Hand-over note after the visit to the purchasing office for state technical colleges.

They will tender a framework for six-axis laser cutting robot arms, each on its own stand, to trim pressed steel panels in training halls. They want 100 a year. The controller, laser source and chiller come in separate cabinets under another lot.

What the arm must do:
- Reach 1,725 mm from its upright axis to the wrist centre, and carry 20 kg at the flange, cutting tool included.
- Serve tables 900 mm high on any side of the stand. A half turn with the arm stretched out may take 1.5 s.
- Return to a point within 0.1 mm.
- Hold the nozzle about 1 mm off panels that lie up to 20 mm high or low, without reprogramming.
- Let the operator set the focus from 6 mm above the nozzle tip to 6 mm below it.

What it must fit:
- Later tools are tendered separately, so the flange is ISO 9409-1-63-4-M6.
- The cabinets supply 200 V three-phase to the motors, up to 3 kW of laser light through a fibre with a QBH end, nitrogen at 20 bar and water at 6 bar.
- The stand may cover 850 by 750 mm of floor, loose lines apart. The floors take M12 bonded anchors.
- The hoists lift 500 kg, and that is the limit for the whole machine.
- Protection is IP54, against grinding dust and splashes.

College staff do the upkeep. They must be able to set any joint back to zero after a motor change without measuring equipment, and change the glass that guards the optics without disturbing the focus. Drives and bearings must be catalogue items that the office can tender again.

We are a machine builder with our own machining and assembly. Our mill has no height for pieces over about half a metre standing on end, and our deburring drum takes only small pieces.

---

**What the brief asks of each joint**

1. *Load case.* The worst case is the arm stretched out level with 20 kg centred 0.2 m beyond the wrist centre. I allow 35 kg for the lower arm, 35 for the elbow, 16 for the forearm and 5 for the wrist. These are estimates.
   - Shoulder (J2): 35 × 0.39 + 35 × 0.80 + 16 × 1.27 + 5 × 1.58 + 20 × 1.78 = 105 kg m, or 1,030 N m.
   - Elbow (J3): about 325 N m by the same sum.
   - Wrist bend (J5): 20 × 9.81 × 0.2 = 39 N m.

2. *Lengths.* The shoulder stands 150 mm out from the upright axis, the lower arm is 770 and the forearm 805, which gives 1,725 mm. The shoulder is 935 mm over the floor, so full reach falls near table height.

**An arm that needs no counterweight**

3. *Drives.* Servo speeds run to 5,000 rpm. The torque given is the lesser of the motor's, after losses, and the reducer's own rating.

| Joint | Motor | Ratio | Gives, N m | Needs, N m | Speed, °/s |
|---|---|---|---|---|---|
| J1 | 2 kW | 121 | 620 | no gravity load | 190 |
| J2 | 4.5 kW | 121 | 1,380 | 1,030 | 205 |
| J3 | 1.5 kW | 118 | 455 | 325 | 210 |
| J4 | 0.4 kW | 75 | 66 | 39 | 400 |
| J5 | 0.4 kW | 80 | 52 | 39 | 360 |
| J6 | 0.4 kW | 40 | 33 | 20 kg up to 165 mm off its axis | 610 |

   J2 holds the arm within its rating, so a balancing spring or parallel linkage would only add joints. J1 to J3 have cycloidal reducers and J4 to J6 strain-wave units. All have their own main bearings.

4. *One-sided lower arm.* A fork would carry the elbow from both sides, but it would stand where the J2 motor lies on its axis. The reducers' bearings take the overhang instead. The load hangs about 0.16 m beside the arm and twists it with 76 × 9.81 × 0.16 = 120 N m, so the arm is a closed hollow casting with 6.5 mm walls. It is ductile iron: aluminium in the same section would bend and twist more than twice as far.

5. *Light beyond the elbow.* A kilogram in mid-forearm costs J2 12 N m, so elbow, forearm and wrist housing are cast in A356.

**Getting two drives past the forearm's roll**

6. *Wrist motors in the forearm.* Concentric shafts from behind the elbow would have to run nearly 0.7 m through the forearm, J5 would need a bevel pair as well, and each roll of J4 would turn both wrist joints. Two 1.7 kg motors in the forearm load J3 by only 1.7 × 9.81 × (0.61 + 0.485) = 18 N m. Each is 110 mm long and fills the forearm's width, so they stand 195 and 320 mm behind the wrist axis.

7. *J6 through the bend axis.* A motor on the wrist would push the tool out by about its own length and take some 20 N m from J5. A belt, a cross shaft on the J5 axis and a mitre pair avoid that. Bending J5 also turns J6, and the controller corrects for it.

8. *J5 joint.* Eight M5 screws clamp the wrist to the reducer through a steel ring. At 10.5 kN each and friction of 0.15 on a 22 mm radius they hold over 250 N m, against a peak of 107.

**Turning all the way round, with cables**

9. *J1 stop.* A fixed block loses the angle of the 40 mm dog, 16° at its radius, and its own width. The dog therefore pushes a shuttle along a rod, which meets a buffer 2° past ±180°.

10. *Cables.* Torsion-rated cable allows 180° a metre. About 1.02 m lies in the base for J1 (176° a metre) and 0.75 m in a loop behind the shoulder for J2. Greased coils serve J3 and J4. Clips keep twist off the plugs. The fibre, gas, water and slide cables run outside in a 40 mm conduit. Power and signal sockets differ in shape, so they cannot be swapped.

**Holding a 1 mm gap**

11. *Height slide.* If the arm followed the panel, it would have to move about 90 kg of links. A slide on the flange moves only the head and its carriage. Its stroke is 50 mm, 46 between the end switches. A 5 mm lead at 3,000 rpm gives 250 mm/s, and the 100 W motor about 350 N. The nozzle senses the gap by capacitance.

12. *Focus.* Both lenses sit in one barrel. With focal lengths of 75 and 150 mm the focus moves three times as far as the barrel, so a dial with a 3 mm eccentric turned ±60° shifts it by about 3 × sin 60° × 3 = 7.8 mm each way.

13. *Guard glass.* It sits in a drawer held by two M3 screws, apart from the barrel. At 20 bar a 4 mm window over a 21 mm opening would see 1.19 × 2 × (10.5/4)² = 16 MPa, about a third of the strength of fused silica. Glass under pressure is usually given a factor of four, so the window is 5 mm thick: 1.19 × 2 × (10.5/5)² = 10.5 MPa, about a fifth. The gas presses it on a 2.4 mm lip of the drawer, which bears on the head. The glass moves the focus 5 × (1 − 1/1.45) = 1.6 mm down, and the focusing lens sits high enough in the barrel to make up for it.

**Standing on a college floor**

14. *Pedestal.* It is a welded box of 10 mm plate on a 750 × 660 mm floor plate. Loose, it would tip: the stretched arm puts about 98 kg m outside the front feet, against 200 × 0.285 + 135 × 0.22 = 87 inside from the pedestal, and from base and turret. The levelling feet are hollow and pass the M12 anchors, which must be tight before the arm moves.

15. *Zero.* Each joint has three reamed 4 mm holes in a row. A three-pin gauge enters all of them only at zero; on J6 it also does so a full turn away, at the ends of the range.

**Making, at 100 a year**

- Base, turret, lower arm, elbow, forearm, covers and wrist housing: sand-cast with draft, then milled at the seats. The forearm is too long to stand on the mill, so it is milled lying down and its root drilled in a jig.
- Large castings: edges broken by hand before painting. Small pieces are tumbled.
- Pedestal: laser-cut, welded, then drilled and ground on top.
- The lower arm's two caps: spun. Flanges, shafts and guide tubes: turned. The four spur gears and the J4 pulley are still cut to drawing; catalogue ones, bored and drilled, must replace them.
- Slide and head: mostly milled aluminium, anodised. The slide's rubber lips are moulded.
- Bought: seven servos, six reducers, belts, the other pulleys, bevel gears, bearings, rails, ball screw, seals, connectors, optics.

**Assembly and service**

1. Weld, machine and paint the pedestal; fit the feet.
2. Join turret, J1 reducer and base; bolt down; add the J1 motor.
3. Fit the J2 stops, reducer, motor and lower arm.
4. Build the elbow with J3 and J4 on the bench, then hang it on the arm.
5. Lay the wrist leads' coil into the forearm and screw it on. Fit wrist, motors and belts.
6. Draw in the harness, power trunk first; close the covers; fill with grease.
7. Add mast, slide, head and conduit, in that order, because the slide's foot clamps the mast. Before the sliding plate and the head go on, bed the slide's hood in sealing compound and glue the lips round its slots. Anchor, then set zero.

Belts, wrist motors and the elbow's plugs are reached by removing covers.

**Check against the brief**

- Reach 1,725 mm: met.
- 20 kg: met by the drives' torque with its centre within 250 mm of the wrist centre (J5, with 3 N m left for the wrist's own weight) and 165 mm of the flange's axis (J6). The tilting load on the reducers' bearings is still to be confirmed.
- 900 mm tables on all sides: met, ±180°. In mid-stroke the nozzle's tip hangs 96 mm under the flange's axis, which then runs 900 + 1 + 96 = about 1,000 mm over the floor, close to the shoulder's 935.
- Half turn in 1.5 s: about 1.3 s by estimate; to be tested.
- 0.1 mm return: to be tested.
- Panels ±20 mm: the stroke is met, 46 mm usable; holding the 1 mm gap at cutting speed is to be tested.
- Focus ±6 mm: met, over 7 mm each way.
- Flange: met, four M6 on a 63 mm circle, with the 80 mm spigot and 40 mm recess.
- 200 V supply and QBH fibre: met. 3 kW and 6 bar: the fibre socket is rated for 4 kW and the hose fittings for 20 bar; the heating of the lenses and the head's seals are to be tested. **Missed** for the gas at 20 bar, which leaves its fitting no margin. It needs a fitting and a tube rated above the pressure at which the supply's relief valve opens. That pressure has to be agreed with the cabinets' supplier, and may be 23 bar at most: there the guard glass sees 1.19 × 2.3 × (10.5/5)² = 12 MPa, a quarter of its strength. A stiffer tube may load the slide, and has to be tried on it.
- Floor area: met, 750 × 660 mm. M12 anchors: they fit, through 13.5 mm bores in the feet. An emergency stop at full reach lifts a foot by about 3.6 kN; the anchors' hold in the colleges' concrete has to be checked against that.
- 500 kg: met, about 430 kg.
- IP54: the arm and the slide are sealed for it, to be tested. Felt round the slots of the slide's hood would stop dust and spatter but not water, so rubber lips 3.9 mm high stand there. The sliding plate that covers them runs 3.5 mm off the hood and presses them by 0.4 mm. It is 142 mm long and travels 50, so it always covers 142 − 50 = 92 mm, and the lips take up 90. Sealing compound closes the hood's seams. The slide needs a splash test, and the lips a wear test in grinding dust.
- Zeroing: met with the three-pin gauge, which is not drawn; one is supplied with each robot. Guard glass: met.
- Catalogue drives and bearings: met for motors, reducers, belts and bearings. **Missed** for the four spur gears and the J4 pulley, which are made to drawing. Catalogue gears and a catalogue pulley, bored and drilled to fit, must replace them; their tooth counts, strength, play and shaft distances have to be worked out, and the table of drives with them.
- 100 a year: not shown yet. Patterns, jigs and a mould for the slide's lips suit two a week, but the machining and assembly hours have to be worked out against our capacity.

Limits that stay open:
- With mast and conduit fitted, the controller must limit J4 to J6 to part of their ranges.
- It must also keep the rolled forearm off the turret when the elbow is fully folded. The angles for both are still to be worked out, and the buyer has to write them into the controller's lot.
- In the J3 coil the signal cable may twist locally past its rating at full fold, and the bends are tight. The twist along the coil has to be worked out, and the coil lengthened or J3's range narrowed until the cable stays within 180° a metre. The harness then needs a flex test before release.

To the buyer: the model that follows still has the gas line without margin, and the gears and J4 pulley that are made to drawing. The first could hurt someone and the others miss your terms, so no robot is released before all of them are changed.

design.py (build123d, millimetres) builds the pieces and their assembly, and ends with product, the parts list, where each made piece names the folder of its shop programs. Its other words: bodies: what moves as one, the first standing still; joins: how the copies of a body hold; joints: a tree, each at 0 in the pose drawn; holds_by: the pair that keeps a setting, or hand, or load; stops: copies that meet at the end of a range; loops: pins that close a linkage; couples: gears, screws, belts and cables; followers: pushed along until they touch; cables: drawn only; order: each copy with the way it comes from, and how far; show: about six seconds of the product at work; along: threaded on before the wire is fixed; pushed: stays until it is moved on; yearly: how many are made in a year; spec: the ratings, loads, sizes and flows of such a product; drives: what moves each axis; tools: tool points with their payload. Part 1 of 6:

FILE: design.py
"""Six-axis laser cutting robot, 20 kg and 1,725 mm, on a welded pedestal, with a height slide and a cutting head.

Each link has its origin on its own joint, with x along the shoulder axis and z along the link.
"""

import math
from bisect import bisect
from collections import defaultdict, namedtuple
from functools import cache
from itertools import accumulate

from build123d import *


# ---- Axes and pose
SHOULDER = (-150, 465)  # y, z of J2 over the mounting face
ARM_LENGTH, FOREARM_LENGTH, WRIST_LENGTH = 770, 805, 98
POSE = {"J1": 0, "J2": -7, "J3": 126.5, "J4": 0, "J5": -31.5, "J6": 0}
RANGE = {"J1": (-180, 180), "J2": (-105, 155), "J3": (-150, 163), "J4": (-270, 270), "J5": (-145, 145), "J6": (-360, 360)}
STROKE = (-12, 38)

# ---- Shop standards
DRAFT, BLEND, LEAD = 1.5, 4, 0.5  # degrees of draft, fillet of cast corners, lead-in chamfer
PLAY, WIDE_PLAY = 0.04, 0.1  # of a pilot, and of one over 100 across
JOURNAL, SLIP = 0.004, 0.01  # only the ring that turns is pressed; the other has play
PITCH = {3: 0.5, 4: 0.7, 5: 0.8, 6: 1, 8: 1.25, 10: 1.5, 12: 1.75, 16: 2, 24: 3}
CLEAR = {3: 3.4, 4: 4.5, 5: 5.5, 6: 6.6, 8: 9, 10: 11, 12: 13.5, 16: 18}
HEAD = {3: (5.5, 2.5), 4: (7, 3), 5: (8.5, 4), 6: (10, 5), 8: (13, 6), 10: (16, 8), 12: (18, 10), 16: (24, 14)}  # ISO 4762: head, key
SINK = {3: 6.2, 4: 7.8, 5: 9.5, 6: 11, 8: 14.5, 10: 18, 12: 21, 16: 30}
KEY = {12: (4, 1.5), 14: (5, 2), 19: (6, 2.5), 24: (8, 3)}  # DIN 6885 by shaft: width, height over the shaft; h9 keys in H9 keyways, drawn with about their mean play
BEARINGS = {"6809": (45, 58, 7), "6001": (12, 28, 8), "708": (8, 22, 7), "686": (6, 13, 5)}
GASKET, GASKET_GAP = 1, 0.8
CORD, MOTOR_CORD, SQUEEZED, GROOVE = 2, 1.5, 0.8, 2.5  # O-rings; the share of the cord that a groove leaves, and its width
PLUG_THREAD, PLUG_PITCH, PLUG_SEAT, PLUG_DEPTH, PASSAGE = 10, 1, 18, 12, 50  # ports to DIN 3852; PASSAGE: depth of the tap drill
EARTH_SEAT, LUG_BARREL = 21, (7, 0, 14)  # bare spot face for an earth lug, and where the wire leaves the lug
DRAIN, DRAIN_RING = 6, 11  # grease outlet through a carrier, and the O-ring round it
ZERO_HOLE, ZERO_PITCH = (4, 4), 16  # reamed: diameter, depth; distance between the gauge's pins
SMALL_DOWEL, LONG_DOWEL = (4, 12), (4, 24)
DIAMOND = {4: (0.02, 0.8), 6: (0.03, 1.2)}  # diamond pins by size: play of the head, width of its lands; the holes' distance may be 0.05 and 0.07 off
DIAMOND_PRESS = 0.02  # their shanks are p6, 0.012 to 0.02 over size, in H7
EDGE_BREAK = 0.5  # on cut edges that a hand meets

# ---- Pedestal
PEDESTAL_Y, PEDESTAL_TOP, FLOOR_GAP = 65, 470, 82
FLOOR_PLATE, TOP_PLATE = (750, 660, 20, 40), (550, 560, 24.5, 30)  # width, depth, thickness, corner
BOX_WIDTH, BOX_DEPTH, BOX_WALL = 520, 480, 10
BOX_FOOT = FLOOR_GAP + FLOOR_PLATE[2]
BOX_HEIGHT = PEDESTAL_TOP - TOP_PLATE[2] - BOX_FOOT
BAR_HOLE, BAR_HOLES = 30, [(-220, 298), (220, 298)]  # lifting bars pass through the box
RIB_WIDTH, RIB_HEIGHT, RIB_TIP = 130, 270, 30
FOOT_SQUARE, FOOT_D, FOOT_HEIGHT, FOOT_LENGTH, FOOT_THREAD = 570, 86, 26, 120, 24
ANCHOR = 12  # an anchor rod of this thread passes through each hollow foot
EYE_BOLTS, EYE_THREAD = [(-232, 50), (232, 50)], 12
# The tool's hanging lines lie loose round the back of the box and in a bight on the floor, which J1 draws out as it turns
FLOOR_RUN = [((306, 262, 102), (-0.45, 1, 0)), ((267, 317, 102), (-1, 0.75, 0)), ((140, 402, 102), (-1, 0.8, 0)), ((0, 520, 0), (-1, 0.8, 0)), ((-160, 590, 0), (-1, 0, 0)),
             ((-260, 490, 0), (0, -1, 0)), ((-340, 420, 0), (-1, 0, 0)), ((-420, 500, 0), (0, 1, 0))]  # the bundle's underside, and its way there
FLOOR_LAY = [(-6.5, 6), (-1, 15), (6.5, 6), (8, 18), (14, 16)]  # each line in that bundle: across, up

# ---- Bought drives
Reducer = namedtuple("Reducer", "od flange pcd count screw pilot pilot_h body body_l out out_l out_pcd out_count out_screw bore hub hub_l ratio")
J1_REDUCER = Reducer(236, 25, 219, 12, 10, 200, 20, 198, 55, 160, 65, 124, 9, 12, 60, 90, 26, 47)
J2_REDUCER = Reducer(236, 30, 219, 16, 10, 200, 20, 198, 62, 160, 75, 124, 12, 12, 0, 40, 37, 121)
J3_REDUCER = Reducer(208, 20, 192, 12, 8, 176, 18, 174, 40, 140, 48, 108, 9, 10, 36, 56, 24, 61)
J4_REDUCER = Reducer(142, 10, 127, 12, 5, 110, 28, 110, 20, 94, 25, 74, 8, 6, 36, 56, 34, 50)
J5_REDUCER = Reducer(90, 6, 81, 12, 3, 60, 2, 72, 32, 56, 35, 44, 8, 5, 0, 12, 15, 100)
J6_REDUCER = Reducer(90, 6, 81, 8, 3, 60, 2, 72, 32, 56, 35, 30, 8, 5, 0, 12, 37, 50)
Servo = namedtuple("Servo", "frame flange body cap cap_l pilot pilot_h pcd screw shaft shaft_l socket")
J1_MOTOR = Servo(130, 13, 160, 92, 50, 110, 6, 145, 8, 24, 47, 22)
J2_MOTOR = Servo(130, 13, 220, 92, 50, 110, 6, 145, 8, 24, 47, 22)
J3_MOTOR = Servo(100, 12, 150, 70, 35, 95, 3, 115, 8, 19, 36, 14)
J4_MOTOR = Servo(60, 7, 88, 52, 22, 50, 3, 70, 4, 14, 30, 8)
WRIST_MOTOR = J4_MOTOR._replace(shaft_l=21)
SLIDE_MOTOR = Servo(40, 5, 80, 38, 20, 30, 2.5, 46, 4, 8, 20, 8)
Gear = namedtuple("Gear", "module teeth face hub hub_l screw")
J1_WHEEL, J1_PINION = Gear(2.5, 72, 20, 0, 0, 6), Gear(2.5, 28, 22, 50, 18, 6)
ELBOW_WHEEL, J3_PINION = Gear(1.5, 66, 12, 0, 0, 4), Gear(1.5, 34, 14, 40, 16, 4)
BACKLASH, RECESS, SET_SCREW_GAP = 0.1, 3, 4  # RECESS: depth of the pilots on the reducers' hubs and outputs
TUBE_FLANGE, TUBE_WALL, TUBE_GAP, J1_TUBE, ELBOW_TUBE = 2, 2, 1.5, 124, 92
TUBE_PRESS, TUBE_NECK, SEAL_TRACK = 0.02, 12.5, 16  # interference and end of the collar; hardened length at the tip
J1_SEAL, J3_SEAL, MAIN_SEAL = (57, 72, 8), (33, 50, 7), 10  # lip seals on the guide tubes: shaft, seat, width; section of those on the carriers

# ---- Base
BASE_FLARE = [(197 - 200 * t, 127.5 + 8 * t + 15.5 * t**4, 66 * t**3) for t in (k / 8 for k in range(8, -1, -1))]  # height, radius, rise of the ribs
BASE_WALL, BASE_BOLTS, EAR_WIDTH, EAR_HEIGHT = 9, 276, 56, 26
RIB_SPREAD = 11  # degrees over which a rib runs out into the flare
BASE_DOWELS, BASE_DOWEL = [(-117, -117), (117, 117)], (10, 24)
BASE_WEB, BASE_CUP = 117, 241  # underside of the web, room round the reducer
CONNECTOR_BOX, BOX_WINDOW, BOX_MIDDLE = (204, 205, 132), (164, 98), 66  # width, reach, height
CONNECTOR_PLATE, PLATE_SCREWS = (196, 124, 4), (182, 110)
SIGNAL_AT, SOCKET_HOLE, SOCKET_FLANGE, SOCKET_SCREWS = (4, -24), 42.5, 50.8, 39.7  # MIL-DTL-5015, shell 28
SOCKET_D, SOCKET_THREAD = 41.3, 44.45  # its rear barrel, 1 5/8 inch, and its coupling thread, 1 3/4 inch
POWER_AT, POWER_WINDOW, POWER_FLANGE, POWER_SCREWS = (-61, 0), (35, 82, 2), (43, 113, 4), (32, 103)  # EN 175301-801, size 16 B
BOARD, BOARD_AT, BOARD_HOLES, STANDOFF = (44, 72, 1.6), (-5, 24), (36, 64), 8
BATTERY, BATTERY_AT, BATTERY_SCREWS = (48, 58, 17), (56, 0), 68
BASE_PLUG = (143.5, -128)  # height and face of the plug that drains the dry cup under the J1 seal, at its floor
J1_DRAIN, J3_DRAIN, BASE_DRAIN = (-58, 21), (40, 0), (126, -126, 72)  # outlets in the carriers; height, face and length of J1's passage
RIM_HOLES, RIM_THREAD, RIM_LEVEL, RIM_RADIUS, RIM_WALL = 18, 8, 188, 128, 8  # plugged seats for the blocks with which a cell narrows the range of J1
# The turret's dog pushes a shuttle along a rod behind the base; 2 degrees past each end of J1's range the shuttle meets a buffer
DOG, DOG_WIDTH, DOG_FACE = [(-150, 178), (-129, 178), (-129, 190), (-120, 199), (-120, 250), (-150, 250)], 40, -132
STOP_ROD, ROD_AT, ROD_PRESS, ROD_BUFFER = (25, 200), (154, 155), 0.03, (40, 15)  # diameter and length; y and z
SHUTTLE, SHUTTLE_HORN, SHUTTLE_TRAVEL, SHUTTLE_PLAY = (50, 40, 40), (24, 40), 37, 0.3  # the horn's width, and its height over the rod
STOP_BED, STOP_LUG = 134.5, (26, 48, 175)  # the milled floor under the shuttle; thickness, width and top of the lugs that hold the rod
# From their clip the three trunks lie in a slack turn round the inside of the base, and rise through J1
TWIST_LOOP = [(160, 100, 84), (214, 102, 64), (270, 110, 34), (325, 116, 22), (385, 116, 21), (445, 116, 21), (507, 116, 22), (521, 108, 22), (549, 76, 30), (568, 47, 44), (593, 15, 77)]  # angle, radius, height
TRUNK_LAY, LOOP_LAY, LAY_TURN = [(-6.5, 0), (8, -4), (5.5, 7)], [(4, 0), (-6.5, 0), (-3, -5)], -12  # the cables in their bundles at J1 and J2: across, up; degrees by which the first winds in a sixteenth of its loop
CLIP_BAND, TRUNK_CLIP, LOOP_CLIP, CLIP_SEAT, CLIP_SPACER = (15, 2), 31, 21, 21, (12, 35)  # width and thickness of a lined band; the bundles that it grips
J1_FACE, J1_MOTOR_AT = 200, (75, 100)

# ---- Turret
TURRET_D, DECK, MOTOR_PAD = 260, 267, 270
GEAR_ROOM, GEAR_ROOM_TOP, DECK_HOLE, DECK_BUSH = 194, 250, 64, (260, 7)  # DECK_BUSH: foot, height
DECK_CABLES = [(18, -13, 4), (13, 1, -11), (9, 12, 4)]  # diameter, x, y: power for J1 and J2, power for J3 to J6, signals
MOTOR_BOSS = [(0, 171), (143, 167), (143, 33), (0, 29), (-70, 100)]
DRUM_D, DRUM, DRUM_MOUTH, J2_SEAT = 260, (-25, 55), 228, 25  # DRUM: from the reducer's face to the rim
NECK_ANGLE, NECK_LENGTH, NECK_BACK = 217, 205, [(-98, 223), (-98, 390)]  # the front of the neck is a tangent to the drum
GUSSET, GUSSET_BACK = [(-120, 250), (-52, 250), (10, 380), (10, 412), (-60, 500), (-120, 500)], 12
STOP_RADIUS, STOP_ANGLES = 158, (175, -125)  # the lug meets a buffer 2 degrees past each end of J2's range
STOP_D, STOP_PRESS, STOP_SOCKET, STOP_PIN, PULLER = 32, 0.05, 44, 40, (12, 18)  # the pin's length in the turret and out of it, and its thread for a puller
BUFFER, STOP_BOSS = (50, 26), (58, 26)  # the sleeve on a pin; diameter and face of the boss behind the second socket
Junction = namedtuple("Junction", "size span sockets glands", defaults=[()])  # a socket: its diameter, its face and its place there; glands: those that are fixed leads
# The signal trunk ends in M12 plugs, 14.5 across: it is drawn in second, and passes the 13 power trunk in the 29 bore of J3
TURRET_BOX = Junction((52, 76, 104), 88, {
    "main": (32, "-X", 18, 80), "upper": (26, "-X", -9, 57), "signals": (18, "-X", 24, 42), "arm power": (26, "+Z", -10, 22), "arm signals": (14.5, "+Z", 17, 22), "earth": (8, "-X", 30, 10),
    "J1 power": (23, "+Z", -10, -18), "J1 encoder": (14, "+Z", 16, -18), "J2 power": (26, "+X", -16, 26), "J2 encoder": (14, "+X", 18, 26)})
# The elbow's junction lies in front of the motors, at the cover's rim; its leads to J3 and J4 are fixed, and end in the motors' own plugs
ELBOW_BOX = Junction((72, 78, 44), 40, {
    "arm power": (26, "-Y", 18, 28), "arm signals": (14.5, "-Y", -25, 34), "wrist power": (20, "+X", 22, 31), "wrist encoder": (14.5, "+X", -18, 34),
    "J3 power": (15, "-Y", -26, 10), "J3 encoder": (9, "-Y", -10, 7), "J4 power": (11, "+X", -10, 8), "J4 encoder": (9, "+X", -30, 8)}, ("J3 power", "J3 encoder", "J4 power", "J4 encoder"))
SOCKET_HEIGHT, TURRET_JUNCTION, JUNCTION_FLAT = 12, (94, -22, 262), (72, 102, 6)
GUARD_FACE, GUARD_X, GUARD_FOOT, GUARD, GUARD_LIP = 166, 72, 215, (96, 288, 6), 62  # harness guard: width, height, thickness
GUARD_SCREWS, GUARD_WINDOW, GUARD_CLAMP = (60, 24, 22), (56, 76, 218), 100  # the last of each is its height on the guard

# ---- Lower arm: rows of (z, x from, to, y from, to, fullness)
ARM_ROWS = ((-124, -180, -50, -124, 124, 4.5), (60, -186, -52, -113, 113, 4.2), (130, -193, -74, -92, 86, 3.8), (200, -198, -100, -80, 66, 3.5), (300, -203, -112, -76, 50, 3.5),
            (430, -206, -114, -76, 50, 3.5), (560, -207, -113, -86, 70, 3.4), (680, -203, -110, -108, 102, 3.2), (885, -192, -106, -115, 115, 3.2))
ARM_ENDS, ARM_CROWNS, ARM_WALL = (124, 115), (14, 34), 6.5
ARM_HUBS = ((0, 258, 243, -28, -182), (ARM_LENGTH, 236, 217, -101, -196))  # z, outside, inside, rim x, cap x
ARM_WEB, HATCH, HATCH_RIM, HATCH_DEPTH, CAP_SEAT = 17, 150, 184, 14, 196
CLAMPING_HOLE, CLAMPING_HOLES = 9, [(0, z + side * reach) for z, reach in ((0, 32), (ARM_LENGTH, 36)) for side in (-1, 1)]  # screws hold the arm on the mill's plate here
CAP_D, CAP_RISE, CAP_SHEET, CAP_SCREWS, CAP_HOLE = 180, 14, 1.5, 167, 36
CAP_CABLES = [(13, -6, 0), (8, 7, 0), (3.5, 3, 10)]  # diameter, x, y: power, signals, earth
# From the turret's clip they hang in a long, free loop behind the shoulder, inside the conduit's, and enter the cap on the J2 axis
SHOULDER_LOOP = [(-58, 164, 290), (-200, 165, 242), (-303, 50, 272), (-303, -88, 398)]  # the bundle's middle, on the turret
# In the upper hatch the two trunks wind round J3 as a coil, heat-set at mid-range and greased, which opens and closes as the elbow turns
COIL_RADIUS, COIL_RISE, COIL_START, COIL_SWEEP = 64, 46, 120, 600  # the power trunk's helix, from its clip on; the last two in degrees
COIL_ENTRY = [(32, 63, 62), (62, 65, 64), (95, 66, 68), (130, 61, 67), (167, 52, 51), (202, 34, 25), (252, 12, -1), (340, 6, -38)]  # on into the guide tube: further angle, radius, height over the web
COIL_ROLL = 120  # degrees by which the signal trunk has rolled round the power trunk at the coil's middle
COIL_SPACER, COIL_MOUTH = 15, (48, 13)  # height of the clip's spacer; diameter and depth of the web's relief before the guide tube
COIL_CAP_RISE, COIL_CAP_CORNERS = 44, (8, 3)  # inner bend radii at the crown and at the flange
LUG_RADIUS, LUG_FACE, LUG_D, LUG_THREAD = 148, -42, 46, (12, 17)  # the thread takes a shoe that shortens the range
# Just past each end of J3's range a dog on the elbow's neck meets a buffer on a pin in the arm's inner face
J3_STOP_RADIUS, J3_STOP_ANGLE, J3_OVERRUN, J3_BUFFER_X = 150, 13, 1, -109  # the angles: behind the arm's middle, and past the range
J3_PIN, J3_SOCKET = (25, 55), (-118, -145)  # x of the socket's mouth and floor
J3_PIN_SEAT, J3_PIN_BOSS, J3_PIN_VENT = 34, 44, 5  # diameters of its spot face, its boss and the hole that lets the air out

# ---- Elbow: rows of (x, z from, to, -y from, to, fullness)
J3_FACE, J3_WEB, J3_SEAT, J3_MOTOR_AT, ELBOW_RIM, ELBOW_WALL = -98, -62, -42, (-75, 0), 135, 6
ELBOW_ROWS = ((-103, -115, 115, -113, 116, 2), (-70, -118, 118, -112, 140, 2.2), (-35, -120, 121, -111, 150, 2.5), (60, -118, 121, -108, 153, 2.6), (140, -101, 107, -102, 149, 2.55))
COVER_ROWS = ((132, -105, 110, -105, 153, 2.55), (152, -92, 100, -95, 135, 2.5), (168, -74, 83, -78, 108, 2.4), (177, -50, 58, -52, 74, 2.3))
COVER_WALL, COVER_SEAT, COVER_FLUTE = 5, 143, 10  # the screws sit in flutes that are open to the outside
COVER_SCREWS = [(64, 79), (-40, 95), (-92, 78), (-138, 26), (-106, -63), (-10, -90), (72, -60), (92, 14)]  # y, z
ELBOW_NECK = [(100, 20), (100, 60), (95, 100), (87, 130), (83, 154)]  # radius, z
NECK_BLEND = 22
J3_DOG, J3_DOG_AT, J3_FACE_D = (48, 42, 3), (-83, 131), 244  # size along x and z, corner; x and z of its middle; the cut for the reducer's face also clears it of the arm's hub
J4_FACE, J4_MOUTH, J4_BOSS, J4_ANGLE, J4_SEAT = 120, 151, 144, 20, 58
BRIDGE_FACE, BRIDGE_BAR, BRIDGE_THICK, BRIDGE_PAD, PAD_SEAT = 125, 10, 10, 14, 24
BRIDGE_SCREWS, BRIDGE_TRAVEL = (-98, 60), (-7, 7)  # the bridge slides along y: the J4 belt's centres close by 2.1 and open by 2.7
PLATE_SEAT, CONDUIT_PLATE, CONDUIT_PLATE_AT, CONDUIT_PLATE_SCREWS = 117, (136, 152, 6), (-18, -12), (90, 112)
ELBOW_CLAMP = (-8, 34, 26)  # x, z, degrees
ELBOW_PLUG, AIR_PORT = (-22, 128, 96), (122, -34, -101)  # (y, z, face x) of the plug over the J4 seal; (x, y, face z) of the purge air
PLUG_BOSS, COVER_VENT = 26, (175.5, -23, 37)  # the boss round that plug; face x, y, z of the purge air's outlet
ELBOW_JUNCTION = (114, 6, 15)  # x of its back, y and z of its middle
ELBOW_HOLE, ELBOW_BUSH, ELBOW_CABLES = J3_SEAL[1] - 8, (-51, 7), [(0, -6), (0, 6)]  # the grommet behind the seal: its hole; its foot and height; y, z of the two trunks

# ---- Forearm: rows as for the lower arm
FOREARM_ROWS = ((151, -81, 81, -81, 81, 2), (180, -79, 79, -79, 79, 2), (212, -66, 66, -66, 66, 2), (255, -61, 61, -61, 61, 2), (330, -60, 60, -59, 59, 2.2),
                (385, -68, 68, -60, 60, 3.6), (430, -75, 75, -61, 61, 6), (700, -75, 75, -61, 61, 6), (866, -75, 75, -61, 61, 6))
FOREARM_ROOM = ((120, -46, 46, -46, 46, 2), (200, -48, 48, -48, 48, 2), (260, -54, 54, -54, 54, 2), (330, -53, 53, -53, 53, 2.2), (400, -46, 46, -54, 54, 4.2), (712, -46, 46, -54, 54, 4.2))
FOREARM_ROOT, ROLL_FLANGE, ROLL_THICK, ROLL_SCREWS = 155, 148, 13, 134
ROOT_DOWELS, ROOT_DOWEL_DEPTH = [(-44, -44), (44, 44)], 8  # a round one centres the forearm on the roll flange, and a diamond pin clocks it
ROOT_SEAT, ROOT_POCKET = 177, (22, 72, 4)  # pockets for the heads of the root's screws
SIDE, SIDE_SEAT, FORK, FORK_REACH = 62, 56, 49, 110
SIDE_COVER, SIDE_COVER_REAR = ((0, 56), (5, 55), (14, 49), (20, 41)), 448  # height over the gasket, half width; centre of the rear end
SIDE_ROOM, SIDE_STOCK = ((0, 45), (16.5, 36)), 2
SIDE_RELIEF = (90, 4)  # milled over the screw heads round the J5 axis
SIDE_SCREW_Y, SIDE_SCREW_PITCH, SIDE_SCREW_ROWS, SIDE_SCREW_ANGLE = 50.5, 71, 6, 32
BELT_PITCH, BELT_WIDTH, BELT_PLANE, BELT_TEETH = 5, 9, 70.5, {"J4": 70, "J5": 105, "J6": 155}  # HTD 5M
MOTOR_PULLEY, WRIST_PULLEY, PULLEY_WIDTH = 30, 24, 12
J4_PULLEY, PITCH_LINE, BELT_GROOVE = Gear(BELT_PITCH / math.pi, 45, 11, 0, 0, 4), 0.57, (3.5, 2.3)  # the cords' height over a pulley; width and depth of a groove
DRIVEN_PULLEY = {"J4": J4_PULLEY.teeth, "J5": WRIST_PULLEY, "J6": WRIST_PULLEY}
MOTOR_PLATE, MOTOR_PLATE_SCREWS, MOTOR_WINDOW = (128, 74, 6), (106, 62), (88, 66, 6)
BELT_TRAVEL, TRAVEL_MIDDLE = 10, 3.5  # the motor slides far enough toward the wrist for the belt to pass the pulley's flange
PLATE_RECESS = (MOTOR_PLATE[0] + BELT_TRAVEL + 1, MOTOR_PLATE[1] + 0.5, 8)
# The wrist motors' four leads pass J4 as one bundle, and wind round its axis in the forearm as a coil, heat-set at mid-range and greased
LEAD_CLIP, LEAD_LAY = 12, {"J5": [(-3, 0), (0, -4)], "J6": [(3, 0), (0, 4)]}  # the bundle that a clip grips; power and encoder in it: across, up
LEAD_RADIUS, LEAD_PITCH, LEAD_TURNS, LEAD_CLIP_Z = 32, 16, 10, 410  # the coil ends in a clip, whose screw is reached from under a side cover
LEAD_ENTRY = [(93, 7, 60), (76, 24, 42), (48, 34, 17)]  # out of the guide tube: angle before the coil, radius, distance from its first turn

# ---- Wrist
WRIST_HUB, WRIST_NOSE, WRIST_ROOM, WRIST_WEB, J6_FACE = 94, 92, 54, -21, 48
NOSE_END, SEAL_THICK, FLANGE_D, FLANGE_NECK = 82, 3, 90, 70
ISO_CIRCLE, ISO_SPIGOT, ISO_RECESS, ISO_DOWEL = 63, (80, 9), (40, 11.5), (6, 12)  # ISO 9409-1-63-4-M6: 80 h8 outside; 40 H7, with 6.5 free over the screws' heads
CLAMP_RING, J5_PIN_AT = (53, 30, 3), (0, -J5_REDUCER.out_pcd / 2)  # outside, inside, thickness; the carrier's pilot centres the wrist, and one diamond pin clocks it
J5_SCREW_PITCH = 30  # degrees; the screws stand in two groups, between which the mitre of J6 passes
J5_SEAL, TRUNNION_SEAL, CROSS_SEAL = (72, 84, 7), (45, 62, 7), (16, 30, 7)  # lip seals round the mitres' grease: shaft, seat, width
J6_RING = 66  # O-ring in a groove under the J6 reducer's flange
WRIST_BEARING, WRIST_GRIP, BORE_CLIP = 26, 0.025, (61, 2.15, 2)  # shoulder of the 6809 and its N7 fit; groove and thickness of its circlip, DIN 472
MITRE, MITRE_START = Gear(1.5, 20, 4, 24, 27, 4), 11  # hub_l and start are measured from the cone's apex
TRUNNION_END, SHAFT_END, KEY_LENGTH, MITRE_ROOM, CIRCLIP = 25, 77, 10, 38, (11.5, 1.1)  # groove to DIN 471
CROSS_BEARING = 36  # the inner face of the cross shaft's first bearing; its seal stands 1 before it

# ---- Tool: y along the beam, z out of the flange
ADAPTER_D, ADAPTER_THICK, ADAPTER_SCREWS = 100, 20, 84
MAST_THICK, MAST_TOP, MAST_SLOT = 10, 450, (30, 92, 404)  # slot: width, from, to
BEAM, BEAM_Y, BEAM_SCREWS = (60, 40, 90), 430, 36
HANGER, HANGER_Y, HANGER_WINDOWS = (84, 8), (392, 545, 590), [(14, 486, 26, 44), (-4, 556, 30, 26)]  # width, thickness; foot, eaves, ridge; x, y, width, height
CLAMP, CLAMP_SCREWS, CLAMP_Y, CONDUIT = (71, 30, 29), 52, 524, 40  # DIN 3015 size 5: length, width, height of a half
STAR = 10  # length of the rubber star that grips the cables at the conduit's end
# The fibre and the tubes move with the head: they slide through the star, and lie slack in the conduit's two arches, which take up the stroke
SLIDING, STAR_PLAY = ("fibre", "gas", "water in", "water out"), 1
LINES = {"fibre": (9, -4, 0), "gas": (6, 10, 1), "water in": (6, 4, 11), "water out": (6, -12, 7), "motor": (5, 0, -12), "encoder": (5, 7, -12), "gap": (4, -8, -12), "top": (3, 13, -9), "bottom": (3, 16, -5)}  # diameter, x, z in the star
CLAMP_PLATE, CLAMP_TAB = 3, [(-52, 5), (-52, -36), (-24, -36)]
LOOP, LOOP_Y, LOOP_SCREWS = (52, 32, 94, 6.5), 432, 68  # width, height, reach, wall
PREAMP, PREAMP_AT, PREAMP_SCREWS = (34, 62, 16), (0, 256, -35), 84
TIE, TIE_Y, TIE_BUNDLE = (4.8, 1.2), 330, [(53, 61), (41, 61)]  # width and thickness of the tie that holds the leads to the mast; x, z of its bends round them
FRAME_Z, FRAME_THICK, FRAME_WIDTH, FRAME_Y, FRAME_FOOT = 68, 10, 80, (-24, 140), 129
SPACER_NECK, SPACER_FLANGE, SPACER_PILOT, FRAME_SCREWS = 68, 10, 16, [(-13, -6), (13, -6), (-13, 22), (13, 22)]
# Dowels, from the adapter out to the head, keep the tool point; the second of a pair, and the one in the flange, is a diamond pin
ADAPTER_DOWEL, FRAME_DOWEL, MOUNT_DOWELS, HEAD_DOWELS = polar(ADAPTER_SCREWS / 2, 22.5), (0, 27), [(-24, 47), (24, 47)], [(0, 6), (0, 66)]
RAIL, RAIL_X, RAIL_Y, RAIL_PITCH, RAIL_HOLES = (9, 95, 6.5), 25, 36, 20, 5  # miniature rail 9
RAIL_LEDGE = (10, 90, 1.2)  # start, end and height of the datum edge for the first rail
RUNNER, RUNNER_Y, RUNNER_SCREWS = (20, 40, 10), 22, (15, 16)
SCREW_Z, SCREW_D, SCREW_LEAD = 104, 12, 5
BALL_NUT, NUT_SEAT, NUT_SCREWS = (24, 30, 40, 10), 48, (28, 16)  # body and its length, flange and its thickness
CARRIAGE_WIDTH, CARRIAGE_HEIGHT, CARRIAGE_FRONT = 76, 64, 128
HOOD_SHEET, HOOD_BEND, HOOD_TOP, HOOD_SCREWS = 1.5, 2, 118, (-14, 108)
MOUNT_PADS = (12, 30, 6)  # width, length, height: the carriage reaches the mount through two slots in the hood
WIPER, WIPER_RIM = 1, 5  # thickness and width of the rubber foot round each slot
WIPER_LIP = (1, 3.9, 25)  # thickness, height, lean in degrees; the shutter presses the lip to 3.5 and covers it over the whole stroke
SWITCH_HOLE, SWITCH_HOLE_AT, SWITCH_LEADS = 10, (32, 85), (2, -2)  # the end switches' leads leave the hood through a grommet
VANE, SWITCH_MARGIN = (20, 1.8), 2  # a rib under the carriage leaves each end switch so far before the stop
SWITCH, SWITCH_X, SWITCH_FACE = (8, 23, 7.5), 5, 8.5  # the middle of its sensing face lies so far before its screw
SWITCH_AT = [(SWITCH_X, STROKE[1] - SWITCH_MARGIN + SWITCH_FACE), (-SWITCH_X, NUT_SEAT + STROKE[0] + SWITCH_MARGIN + SWITCH_FACE)]
LANTERN, LANTERN_WINDOW, LANTERN_WEB, LANTERN_BORE = (48, 56), (20, 36), 3, 25  # width, height; window and its height
BEARING_RING = (24, 1, 2, 6.5)  # thread, pitch, plain nose, length
END_CAP = (13.1, 2)  # it closes the lower bearing's bore against spatter
COUPLING = (19, 24)
BEAM_Z, HEAD_SIDE, HEAD_Y = 190, 56, (-16, 136)
MOUNT_WIDTH, MOUNT_HEIGHT, MOUNT_SCREWS, HEAD_SCREWS = 60, 72, (48, 20, 47), (45, 20, 57)  # across, along, middle
# Both lenses sit in one barrel. With the dial in the middle the focus lies at the nozzle's tip; it moves three times as far as the barrel, about 8 each way.
LENS_D, LENS_EDGE, LENS_PLAY, FOCUS_Y, COLLIMATOR_Y = 30, 4, 0.05, 39.2, 115
LENS_CROWN, LENS_INDEX, COLLIMATOR_F = 1.6, 1.45, 75  # fused silica at 1070 nm
FIBRE_SEAT = round(COLLIMATOR_Y + LENS_EDGE - (LENS_EDGE + LENS_CROWN) / LENS_INDEX + COLLIMATOR_F)  # the fibre ends one focal length from the collimator's principal plane
BARREL_D, BARREL_Y, BARREL_FLOOR, BARREL_SLOT = 36, (36, 125.5), 33, 1.8
DIAL_Y, DIAL, DIAL_GRIP, DIAL_SCREWS, DIAL_SWING = 92, (40, 4), (18, 6, 7), 28, 60  # DIAL_GRIP: length, width, height of its wing
DIAL_JOURNAL, DIAL_PIN, ECCENTRIC, FOCUS_GAIN = 14, 5, 3, 3
TICK, TICK_STEP = (2.5, 0.6), 2  # length and width of the engraved ticks, and the shift of the focus between them
APERTURE, THROAT, THROAT_SLOPE = 22, 18, 20  # the bore over and under the window, and the lead-in between them
DRAWER, DRAWER_CORNER, DRAWER_Y, DRAWER_SCREWS, WINDOW = (42, 12, 46), 5.5, 24, 50, (25.4, 5)
DRAWER_PLATE, DRAWER_LEAD, DRAWER_SLOPE = (20, 5), 1, 30  # height and thickness of its face; the slot's mouth squeezes the ring as it enters
WINDOW_Y, WINDOW_RING = 22.5, (21, 5.2)  # bore and height of the ring on the window's gas side, squeezed by 13 per cent
GAS_Y, WATER_AT, PORT_THREAD, SOCKET_BOLTS = 8, (78, 212.5), 5, 42
SPIGOT, CENTRING_SCREW, CENTRING_Y = (35, 7), (4, 10), 132  # four set screws shift the fibre socket's spigot
JACKET, JACKET_Z, JACKET_PORT = (16, 28, 8), 65, 21  # the fibre socket's water jacket: inside, outside, length
CONE = [(50, 0), (50, 4), (26, 16), (16, 62)]  # diameter, distance under the head
CONE_BORES, CONE_RELIEF, TIP_THREAD = (15, 10.3), 21.6, (12, 9)
CONE_THREAD, RING_THREAD, INSULATOR, NOZZLE = (24, 1.5, 10), (32, 1, 2, 6), 14, 17

SUBTRACT = Mode.SUBTRACT
UP = (Align.CENTER, Align.CENTER, Align.MIN)
FLIP = Rot(180, 0, 0)


# ---- Places and patterns


def point(axis, level, u=0, v=0):
    """The point at a level along an axis; u and v are the other two coordinates in their order."""
    return {"X": (level, u, v), "Y": (u, level, v), "Z": (u, v, level)}[axis[-1]]


def facing(axis, level, u=0, v=0, x_dir=None):
    """A place whose z points along "+X", "-Y" and so on."""
    return Plane(point(axis, level, u, v), x_dir or ((0, 1, 0) if "X" in axis else (1, 0, 0)), point(axis, -1 if "-" in axis else 1)).location


def on(axis, level, points):
    return [facing(axis, level, *p) for p in points]


def polar(radius, angle, centre=(0, 0)):
    return centre[0] + radius * math.cos(math.radians(angle)), centre[1] + radius * math.sin(math.radians(angle))


def ring(pcd, count, start=0, centre=(0, 0)):
    return [polar(pcd / 2, start + 360 * k / count, centre) for k in range(count)]


def grid(across, along, centre=(0, 0)):
    return [(centre[0] + i * across / 2, centre[1] + j * along / 2) for i, j in ((-1, -1), (1, -1), (1, 1), (-1, 1))]


class Screws(namedtuple("Screws", "d length grip spots")):
    """A set of socket screws; each spot lies under a head, with z toward the head."""

    def at(self, place):
        return self._replace(spots=[place * spot for spot in self.spots])

    @property
    def depth(self):
        return math.ceil(self.length - self.grip + 1.5 * PITCH[self.d])

    @property
    def mouths(self):
        return [spot * Pos(0, 0, -self.grip) for spot in self.spots]


def screws(d, grip, spots, bite=1.3):
    """The shortest stock screws that reach bite diameters into the thread."""
    return Screws(d, next(n for n in (6, 8, 10, 12, 16, 20, 25, 30, 35, 40, 45, 50, 55, 60, 65, 70, 80, 90, 100) if n >= grip + bite * d), grip, spots)


def case_screws(r):
    """The place under the pinion is left out on J1 and J3."""
    points = ring(r.pcd, r.count)[1:] if r in (J1_REDUCER, J3_REDUCER) else ring(r.pcd, r.count, 180 / r.count)
    return screws(r.screw, r.flange, on("-Z", -r.flange, points))


def output_screws(r, grip):
    return screws(r.out_screw, grip, on("-Z", -r.out_l - grip, ring(r.out_pcd, r.out_count, 180 / r.out_count)), 1.25)


def wheel_screws(gear, r):
    grip = gear.face - RECESS - gear.screw - 1
    return screws(gear.screw, grip, on("+Z", RECESS + grip, ring((r.bore + r.hub) / 2, 6)))


def motor_screws(m, bite=1.3):
    return screws(m.screw, m.flange, on("-Z", -m.flange, ring(m.pcd, 4, 45)), bite)


def clip_reach(d):
    """From a cable clip's screw to the middle of its bundle."""
    return d / 2 + CLIP_BAND[1] + CLIP_SEAT / 2


def gauge(first, way):
    """Stations of the zero gauge's three pins along a joint's axis; the first is alone on its link."""
    return [first + way * k * ZERO_PITCH for k in range(3)]


def pitch_radius(teeth):
    return teeth * BELT_PITCH / (2 * math.pi)


def belt_radii(joint):
    return pitch_radius(MOTOR_PULLEY), pitch_radius(DRIVEN_PULLEY[joint])


def belt_span(joint):
    motor, driven = belt_radii(joint)
    quarter = (BELT_TEETH[joint] * BELT_PITCH - math.pi * (motor + driven)) / 4
    return quarter + math.sqrt(quarter**2 - (motor - driven) ** 2 / 2)


WORLD = Location()
PEDESTAL = Pos(0, PEDESTAL_Y, 0)
BASE = Pos(0, 0, PEDESTAL_TOP)
TURRET = BASE * Rot(0, 0, POSE["J1"])
ARM = TURRET * Pos(0, *SHOULDER) * Rot(POSE["J2"], 0, 0)
ELBOW = ARM * Pos(0, 0, ARM_LENGTH) * Rot(POSE["J3"], 0, 0)
FOREARM = ELBOW * Rot(0, 0, POSE["J4"])
WRIST = FOREARM * Pos(0, 0, FOREARM_LENGTH) * Rot(POSE["J5"], 0, 0)
TOOL = WRIST * Pos(0, 0, WRIST_LENGTH) * Rot(0, 0, POSE["J6"])

# Where the units sit in their links: a reducer's z points to its input, a motor's along its shaft.
J1_CASE = facing("+Z", J1_FACE, x_dir=(*J1_MOTOR_AT, 0))
J1_CARRIER = facing("+Z", J1_FACE)
J1_DRIVE = facing("-Z", MOTOR_PAD, *J1_MOTOR_AT, x_dir=(-1, 0, 0))
J2_CASE, J2_CARRIER = facing("+X", DRUM[0], *SHOULDER), facing("+X", DRUM[0])
J2_DRIVE = facing("-X", J2_SEAT, *SHOULDER)
J3_CASE, J3_CARRIER = facing("+X", J3_FACE, x_dir=(0, -1, 0)), facing("+X", J3_FACE, 0, ARM_LENGTH)
J3_DRIVE = facing("-X", J3_SEAT, *J3_MOTOR_AT, x_dir=(0, 0, -1))
J4_CASE, J4_CARRIER = facing("-Z", J4_FACE, x_dir=(*polar(1, J4_ANGLE), 0)), facing("-Z", J4_FACE)
J4_MOTOR_AT = polar(belt_span("J4"), J4_ANGLE)
J4_DRIVE = facing("+Z", J4_SEAT, *J4_MOTOR_AT, x_dir=(0, 1, 0))
J5_CASE, J5_CARRIER = facing("-X", -SIDE, 0, FOREARM_LENGTH), facing("-X", -SIDE)
J5_PIN_SEAT = facing("+X", J5_REDUCER.out_l - SIDE, *J5_PIN_AT, x_dir=(0, *J5_PIN_AT))
J6_CASE = facing("-Z", J6_FACE)
BELT_SIDE = {"J5": ("-X", -1), "J6": ("+X", 1)}
BELT_DRIVE = {j: facing(axis, way * SIDE_SEAT, 0, FOREARM_LENGTH - belt_span(j), x_dir=(0, 0, 1)) for j, (axis, way) in BELT_SIDE.items()}
SIDE_COVERS = [facing(axis, way * (SIDE + GASKET_GAP), 0, FOREARM_LENGTH, x_dir=(0, 0, 1)) for axis, way in BELT_SIDE.values()]
TRUNNION = facing("+X", 0, 0, FOREARM_LENGTH)
ROLL_Z = J4_FACE + J4_REDUCER.out_l - RECESS
LUG_GAP = 2 * (SHUTTLE_TRAVEL + ROD_BUFFER[1]) + SHUTTLE[0]
CONNECTORS = facing("+Y", CONNECTOR_BOX[1] + GASKET_GAP, 0, BOX_MIDDLE)
SIGNAL_PLACE, POWER_PLACE = Pos(*SIGNAL_AT, CONNECTOR_PLATE[2]), Pos(*POWER_AT, CONNECTOR_PLATE[2])
BOARD_PLACE, BATTERY_PLACE = facing("-Z", -STANDOFF, *BOARD_AT, x_dir=(0, 1, 0)), facing("-Z", 0, *BATTERY_AT)
CAPS = [facing("-X", cap - GASKET_GAP, 0, z) for z, *_, cap in ARM_HUBS]
STOP_POINTS = [polar(STOP_RADIUS, 90 + a, SHOULDER) for a in STOP_ANGLES]
J3_PIN_AT = polar(J3_STOP_RADIUS, J3_STOP_ANGLE - 90, (0, ARM_LENGTH))
JUNCTIONS = {"turret": Pos(*TURRET_JUNCTION), "elbow": facing("+X", *ELBOW_JUNCTION)}
JUNCTION_FLAT_AT = (TURRET_JUNCTION[0] + (JUNCTION_FLAT[0] - TURRET_BOX.size[0]) / 2 - 2, TURRET_JUNCTION[1])
ROOT_POCKETS = {sign + axis: (side * (ROLL_SCREWS / 2 - 7.5), 0, ROOT_SEAT + ROOT_POCKET[1] / 2) for axis in "XY" for sign, side in (("+", 1), ("-", -1))}
# Grease is pumped into a bath at the motor's side, and pushes the old out at the far side of the reducer, or at its foot on J2
J1_INLET, J1_OUTLET = facing("+Z", DECK - 4, -62, -52), facing("-X", BASE_DRAIN[1], J1_DRAIN[1], BASE_DRAIN[0])
J2_PORTS = on("+X", J2_SEAT, [polar(82, a, SHOULDER) for a in (22, -78)])
J3_INLET, J3_OUTLET = facing("-Z", -110, -70, 26), J3_CARRIER * facing("-Z", 2 - J3_REDUCER.out_l - ARM_WEB, *J3_DRAIN)
J1_DRAIN_SEAT, J3_DRAIN_SEAT = J1_CARRIER * Pos(*J1_DRAIN, -J1_REDUCER.out_l), J3_CARRIER * Pos(*J3_DRAIN, -J3_REDUCER.out_l)
WRIST_PORTS = [facing(side, 2 - WRIST_HUB / 2) for side in ("-Y", "-Z")]  # inlet and outlet of the mitres' grease
RIM_SEATS = [Rot(0, 0, 360 * k / RIM_HOLES) * facing("-Y", -RIM_RADIUS, 0, RIM_LEVEL) for k in range(RIM_HOLES)]
# Two pins of a three-pin gauge square it on one link; the axis is at zero when the third enters the other link
GAUGE = {"J1": gauge(J1_FACE + 6, -1), "J2": gauge(ARM_HUBS[0][3] - 6, 1), "J3": gauge(J3_FACE + 6, -1), "J4": gauge(FOREARM_ROOT + 8, -1), "J5": gauge(FORK + 5, -1), "J6": gauge(WRIST_LENGTH - 5, -1)}

ZERO_HOLES = {
    "Base": [facing("-X", -RIM_RADIUS, 0, z) for z in GAUGE["J1"][1:]],
    "Turret": [facing("-X", -TURRET_D / 2, 0, GAUGE["J1"][0]), *(facing("+Y", SHOULDER[0] + DRUM_D / 2, x, SHOULDER[1]) for x in GAUGE["J2"][1:])],
    "Lower arm": [facing("+Y", outside / 2, x, z) for (z, outside, *_), stations in zip(ARM_HUBS, (GAUGE["J2"][:1], GAUGE["J3"][1:])) for x in stations],
    "Elbow housing": [facing("+Y", -ELBOW_ROWS[0][3], GAUGE["J3"][0]), *(facing("-Y", -radius, 0, z) for radius, z in zip((ELBOW_NECK[-1][0] + 1, ELBOW_NECK[-2][0]), GAUGE["J4"][1:]))],
    "Forearm": [facing("-Y", FOREARM_ROWS[0][3] + 1, 0, GAUGE["J4"][0]), facing("-Y", FOREARM_ROWS[-1][3] + 1, GAUGE["J5"][0], FOREARM_LENGTH)],
    "Wrist housing": [facing("-Y", -WRIST_HUB / 2, x) for x in GAUGE["J5"][1:]],
    "Wrist nose": [facing("-Y", -WRIST_NOSE / 2, 0, z) for z in GAUGE["J6"][1:]],
    "Tool flange": [facing("-Y", -ISO_SPIGOT[0] / 2, 0, GAUGE["J6"][0] - WRIST_LENGTH)],
}
BASE_PORT, ELBOW_PORT, PURGE_PORT = facing("-Y", BASE_PLUG[1], 0, BASE_PLUG[0]), facing("+X", ELBOW_PLUG[2], *ELBOW_PLUG[:2]), facing("-Z", AIR_PORT[2], *AIR_PORT[:2])
PLATE_EARTH, BASE_EARTH, ARM_EARTH = facing("-Z", 0, 69, -39), facing("-Z", BASE_WEB + 2, 40, 85), facing("-X", DRUM[0] - J2_REDUCER.out_l - ARM_WEB + 2, 22, -14)
# Clips take twist and pull off the plugs: before the loop in the base, at both ends of the loop round J2, before the coil round J3, and on both sides of J4
TRUNK_CLIP_PLACE = Rot(0, 0, TWIST_LOOP[0][0]) * facing("-Z", TWIST_LOOP[0][2] + CLIP_BAND[1] / 2, TWIST_LOOP[0][1] - clip_reach(TRUNK_CLIP))
DECK_CLIP_SEAT, ARM_CLIP_SEAT = facing("+Z", MOTOR_PAD, -35, 82), facing("-X", DRUM[0] - J2_REDUCER.out_l - ARM_WEB + 2, 23, 37, x_dir=(0, -1, 0))
COIL = facing("-X", J3_FACE - J3_REDUCER.out_l - ARM_WEB, 0, ARM_LENGTH)
COIL_CLIP_SEAT = Rot(0, 0, COIL_START) * Pos(COIL_RADIUS - LOOP_LAY[0][0] - clip_reach(LOOP_CLIP), 0, -2)
ELBOW_CLIP_SEAT = facing("+X", J3_SEAT - 4, 67, 0, x_dir=(0, -1, 1))
FOREARM_CLIP_SEAT = facing("+X", -LEAD_RADIUS - COIL_SPACER - CLIP_BAND[1] / 2, 0, LEAD_CLIP_Z, x_dir=(0, 0, -1))
ON_SPACER, ON_COIL_SPACER = Pos(0, 0, CLIP_SPACER[1]), Pos(0, 0, COIL_SPACER)
ARM_CLAMPS = on("-X", -210, [(44, 330), (44, 620)])
GUARD_PLACE = facing("+Y", GUARD_FACE, GUARD_X, GUARD_FOOT, x_dir=(-1, 0, 0))
GUARD_CLAMP_PLACE = Pos(0, GUARD_CLAMP, GUARD[2]) * Rot(0, 0, 90)
PLATE_PLACE = facing("+Y", PLATE_SEAT, *CONDUIT_PLATE_AT)
PLATE_CLAMP = PLATE_PLACE.inverse() * facing("+Y", PLATE_SEAT + CONDUIT_PLATE[2], *ELBOW_CLAMP[:2]) * Rot(0, 0, ELBOW_CLAMP[2])
MAST_FRONT = ADAPTER_THICK + MAST_THICK
HANGER_Z = MAST_FRONT + BEAM[2]
HANGER_FRONT = HANGER_Z + HANGER[1]
CLAMP_POST = BEAM_Z - CLAMP[2] - HANGER_FRONT
FRAME_FRONT = FRAME_Z + FRAME_THICK
LANTERN_Y = CARRIAGE_HEIGHT + STROKE[1]
SHUTTER_Z = CARRIAGE_FRONT + MOUNT_PADS[2]
MOUNT_BACK = SHUTTER_Z + HOOD_SHEET
SLIDE_DRIVE = facing("-Y", LANTERN_Y + LANTERN[1], 0, SCREW_Z)
THRUST_Y = [LANTERN_Y + LANTERN_WEB + k * BEARINGS["708"][2] for k in range(3)]  # faces of the ball screw's two thrust bearings
HEAD_BACK, HEAD_FRONT = BEAM_Z - HEAD_SIDE / 2, BEAM_Z + HEAD_SIDE / 2
PREAMP_PLACE = Pos(*PREAMP_AT[:2], MAST_FRONT) * Rot(0, 0, PREAMP_AT[2])

# ---- Screw sets: class 12.9; all but the earth screws go in with a locking compound, which also seals the tapped through holes
BASE_SCREWS = screws(16, EAR_HEIGHT, on("+Z", EAR_HEIGHT, grid(BASE_BOLTS, BASE_BOLTS)), 1)
J1_OUTPUT = output_screws(J1_REDUCER, J1_FACE - J1_REDUCER.out_l - BASE_WEB - 2)
J2_OUTPUT, J3_OUTPUT = output_screws(J2_REDUCER, ARM_WEB - 2), output_screws(J3_REDUCER, ARM_WEB - 2)
J4_OUTPUT = output_screws(J4_REDUCER, 5.5)
J5_GRIP = CLAMP_RING[2] + WRIST_WEB + SIDE - J5_REDUCER.out_l
J5_POINTS = [polar(J5_REDUCER.out_pcd / 2, side + J5_SCREW_PITCH * (k - 1.5)) for side in (0, 180) for k in range(J5_REDUCER.out_count // 2)]
J5_OUTPUT = screws(J5_REDUCER.out_screw, J5_GRIP, on("-Z", -J5_REDUCER.out_l - J5_GRIP, J5_POINTS))
J6_OUTPUT = output_screws(J6_REDUCER, WRIST_LENGTH - ISO_RECESS[1] - J6_FACE - J6_REDUCER.out_l)
J5_SCREWS = screws(3, J5_REDUCER.flange, on("+Z", 0, ring(J5_REDUCER.pcd, J5_REDUCER.count, 15)), 2)
NOSE_SCREWS = screws(3, 29, on("-Z", -29, ring(J6_REDUCER.pcd, J6_REDUCER.count, 22.5)), 2)
TRUNNION_SCREWS = screws(3, SIDE - SIDE_SEAT, on("+Z", SIDE, ring(J5_REDUCER.pcd, 6)), 2)
CONNECTOR_SCREWS = screws(4, CONNECTOR_PLATE[2] + GASKET_GAP, on("+Z", CONNECTOR_PLATE[2], grid(*PLATE_SCREWS) + ring(PLATE_SCREWS[1], 2, 90)), 1.25)
EARTH_SCREW = screws(4, 2, [Pos(0, 0, 2)], 1)
CLIP_FIXING = screws(6, CLIP_BAND[1], [Pos(0, 0, CLIP_BAND[1])])
SPACER_FIXING = screws(6, CLIP_BAND[1] + CLIP_SPACER[1], CLIP_FIXING.at(ON_SPACER).spots)
COIL_FIXING = screws(6, CLIP_BAND[1] + COIL_SPACER, CLIP_FIXING.at(ON_COIL_SPACER).spots)
SOCKET_FIXING = screws(3, 3, on("+Z", 3, grid(SOCKET_SCREWS, SOCKET_SCREWS)), 1)
POWER_FIXING = screws(4, 4, on("+Z", 4, grid(*POWER_SCREWS)), 1)
BOARD_SCREWS = screws(3, BOARD[2], on("+Z", BOARD[2], grid(*BOARD_HOLES)))
BATTERY_FIXING = screws(3, 3, on("+Z", 3, ring(BATTERY_SCREWS, 2, 90)), 1)
PLATE_THREADS = [SOCKET_FIXING.at(SIGNAL_PLACE), POWER_FIXING.at(POWER_PLACE), BOARD_SCREWS.at(BOARD_PLACE * Pos(0, 0, -STANDOFF)), BATTERY_FIXING.at(BATTERY_PLACE), EARTH_SCREW.at(PLATE_EARTH)]
TURRET_BOX_FIXING = screws(4, 4, on("+Z", 4, ring(TURRET_BOX.span, 2, 90)))
ELBOW_BOX_FIXING = screws(4, 4, on("+Z", BRIDGE_FACE + BRIDGE_BAR - ELBOW_JUNCTION[0] + 4, ring(ELBOW_BOX.span, 2, 0, (0, J4_SEAT + BRIDGE_THICK / 2 - ELBOW_JUNCTION[2]))), 2)
GUARD_FIXING = screws(6, GUARD[2], on("+Z", GUARD[2], grid(*GUARD_SCREWS[:2], (0, GUARD_SCREWS[2]))))
CAP_FIXING = screws(4, CAP_SHEET + GASKET_GAP, on("+Z", CAP_SHEET, ring(CAP_SCREWS, 8, 22.5)))
CLAMP_FIXING = screws(6, 2 * CLAMP[2] - 4, on("+Z", 2 * CLAMP[2] - 4, ring(CLAMP_SCREWS, 2)), 1)
COVER_FIXING = screws(4, COVER_SEAT - ELBOW_RIM, on("+X", COVER_SEAT, COVER_SCREWS), 2)
BRIDGE_POINTS = [(y, J4_SEAT + BRIDGE_THICK / 2) for y in BRIDGE_SCREWS]
BRIDGE_FIXING = screws(5, BRIDGE_BAR, on("+X", BRIDGE_FACE + BRIDGE_BAR, BRIDGE_POINTS))
PLATE_FIXING = screws(6, CONDUIT_PLATE[2], on("+Z", CONDUIT_PLATE[2], grid(*CONDUIT_PLATE_SCREWS)), 1.5)
ROOT_SCREWS = screws(8, ROOT_SEAT - ROLL_Z - ROLL_THICK, on("+Z", ROOT_SEAT, ring(ROLL_SCREWS, 4)), 1.25)
MOTOR_PLATE_FIXING = screws(4, MOTOR_PLATE[2], on("+Z", MOTOR_PLATE[2], grid(*MOTOR_PLATE_SCREWS, (TRAVEL_MIDDLE, 0))))
SIDE_POINTS = [*((-k * SIDE_SCREW_PITCH, y) for y in (-SIDE_SCREW_Y, SIDE_SCREW_Y) for k in range(SIDE_SCREW_ROWS)), *(polar(SIDE_SCREW_Y, a) for a in (-SIDE_SCREW_ANGLE, SIDE_SCREW_ANGLE)), (SIDE_COVER_REAR - FOREARM_LENGTH - SIDE_SCREW_Y, 0)]
SIDE_FIXING = screws(4, 3 + GASKET_GAP, on("+Z", 3, SIDE_POINTS))
ISO_SCREWS = screws(6, 12, on("+Z", 12, ring(ISO_CIRCLE, 4, 45)))
SPACER_SCREWS = screws(6, MAST_THICK + SPACER_FLANGE, on("+Z", MAST_FRONT + SPACER_FLANGE, ring(ADAPTER_SCREWS, 4)))
BEAM_REAR = screws(6, MAST_THICK, on("-Z", ADAPTER_THICK, ring(BEAM_SCREWS, 2, 0, (0, BEAM_Y))))
BEAM_FRONT = screws(6, HANGER[1], on("+Z", HANGER_FRONT, ring(BEAM_SCREWS - 10, 2, 0, (0, BEAM_Y))), 2)
LOOP_FIXING = screws(4, LOOP[3], on("+Z", HANGER_FRONT + LOOP[3], ring(LOOP_SCREWS, 2, 0, (0, LOOP_Y))))
HEAD_CLAMP_FIXING = screws(6, CLAMP_POST + 2 * CLAMP[2] + CLAMP_PLATE, on("+Z", BEAM_Z + CLAMP[2] + CLAMP_PLATE, ring(CLAMP_SCREWS, 2, 0, (0, CLAMP_Y))), 1)
PREAMP_FIXING = screws(3, 3, on("+Z", 3, ring(PREAMP_SCREWS, 2, 90)), 2)
FRAME_FIXING = screws(5, 4.5, on("+Z", FRAME_Z + 4.5, FRAME_SCREWS), 2)
RAIL_FIXING = screws(3, 3, on("+Z", 3, [(0, (k - RAIL_HOLES // 2) * RAIL_PITCH) for k in range(RAIL_HOLES)]), 2)
RUNNER_FIXING = screws(3, 22, on("+Z", RUNNER[2] + 22, grid(*RUNNER_SCREWS)), 1)
NUT_FIXING = screws(4, BALL_NUT[3], on("+Z", BALL_NUT[3], grid(*NUT_SCREWS)))
LANTERN_FIXING = screws(4, 42, on("+Z", FRAME_FRONT + 42, grid(36, 12, (0, LANTERN_Y + 13))))
MOUNT_FIXING = screws(4, 12, on("+Z", SHUTTER_Z + 12, grid(*MOUNT_SCREWS[:2], (0, MOUNT_SCREWS[2]))))
HEAD_FIXING = screws(4, HEAD_SIDE - 12, on("+Z", HEAD_FRONT - 12, grid(*HEAD_SCREWS[:2], (0, HEAD_SCREWS[2]))))
DRAWER_FIXING = screws(3, DRAWER_PLATE[1] + GASKET_GAP, on("+Z", HEAD_FRONT + GASKET_GAP + DRAWER_PLATE[1], ring(DRAWER_SCREWS, 2, 0, (0, DRAWER_Y))))
DIAL_FIXING, DIAL_PLACE = screws(3, DIAL[1], on("+Z", DIAL[1], ring(DIAL_SCREWS, 2)), 2), Pos(0, DIAL_Y, HEAD_FRONT)
HOOD_FIXINGS = [screws(3, HOOD_SHEET, on(side, way * (FRAME_WIDTH / 2 + HOOD_SHEET), [(y, FRAME_Z + FRAME_THICK / 2) for y in HOOD_SCREWS])) for side, way in (("-X", -1), ("+X", 1))]
FIBRE_FIXING = screws(4, 6, on("+Z", 6, grid(SOCKET_BOLTS, SOCKET_BOLTS)))
SWITCH_FIXING, SWITCHES = screws(3, 4, [Pos(0, 0, 4)], 2), [Pos(*at, FRAME_FRONT) for at in SWITCH_AT]
RAILS, RUNNERS = ([Pos(x, y, FRAME_FRONT) for x in (-RAIL_X, RAIL_X)] for y in (RAIL_Y, RUNNER_Y))
NUT_PLACE, FIBRE_PLACE = facing("+Y", NUT_SEAT, 0, SCREW_Z), facing("+Y", HEAD_Y[1], 0, BEAM_Z)
HEAD_PORTS = [facing("+X", HEAD_SIDE / 2, GAS_Y, BEAM_Z), facing("+X", HEAD_SIDE / 2, *WATER_AT), facing("-X", -HEAD_SIDE / 2, *WATER_AT)]
JACKET_PORTS = [facing("-X", -JACKET_PORT, 0, JACKET_Z, x_dir=(0, 0, -1)), facing("+Y", JACKET_PORT, 0, JACKET_Z, x_dir=(0, 0, 1))]
CENTRING = [facing("+Y", CENTRING_Y, 0, BEAM_Z) * Rot(0, 0, 90 * k) * facing("+X", HEAD_SIDE / 2) for k in range(4)]


# ---- Features, for use inside a BuildPart


def rod(axis, d, start, end, *points, mode=Mode.ADD):
    with Locations(*on(axis, min(start, end), points or [(0, 0)])):
        Cylinder(d / 2, abs(end - start), align=UP, mode=mode)


def block(x, y, z, mode=Mode.ADD):
    with Locations((sum(x) / 2, sum(y) / 2, sum(z) / 2)):
        Box(*(abs(b - a) for a, b in (x, y, z)), mode=mode)


def spun(profile):
    """A solid of revolution about z from (diameter, level) corners."""
    return Solid.revolve(Face(Wire.make_polygon([(d / 2, 0, z) for d, z in profile])), 360, Axis.Z)


def turned(axis, profile, *points, mode=Mode.ADD):
    with Locations(*on(axis, 0, points or [(0, 0)])):
        add(spun(profile), mode=mode)


def bore(axis, d, mouth, end, *points, lead=LEAD):
    """A bore with a lead-in chamfer at its mouth."""
    way = math.copysign(1, end - mouth)
    turned(axis, [(0, mouth), (d + 2 * lead, mouth), (d, mouth + way * lead), (d, end), (0, end)], *points, mode=SUBTRACT)


def pad(place, width, height, corner, amount, taper=0, mode=Mode.ADD):
    with BuildSketch(Plane(place)) as outline:
        RectangleRounded(width, height, corner)
    extrude(outline.sketch, amount, taper=taper, mode=mode)
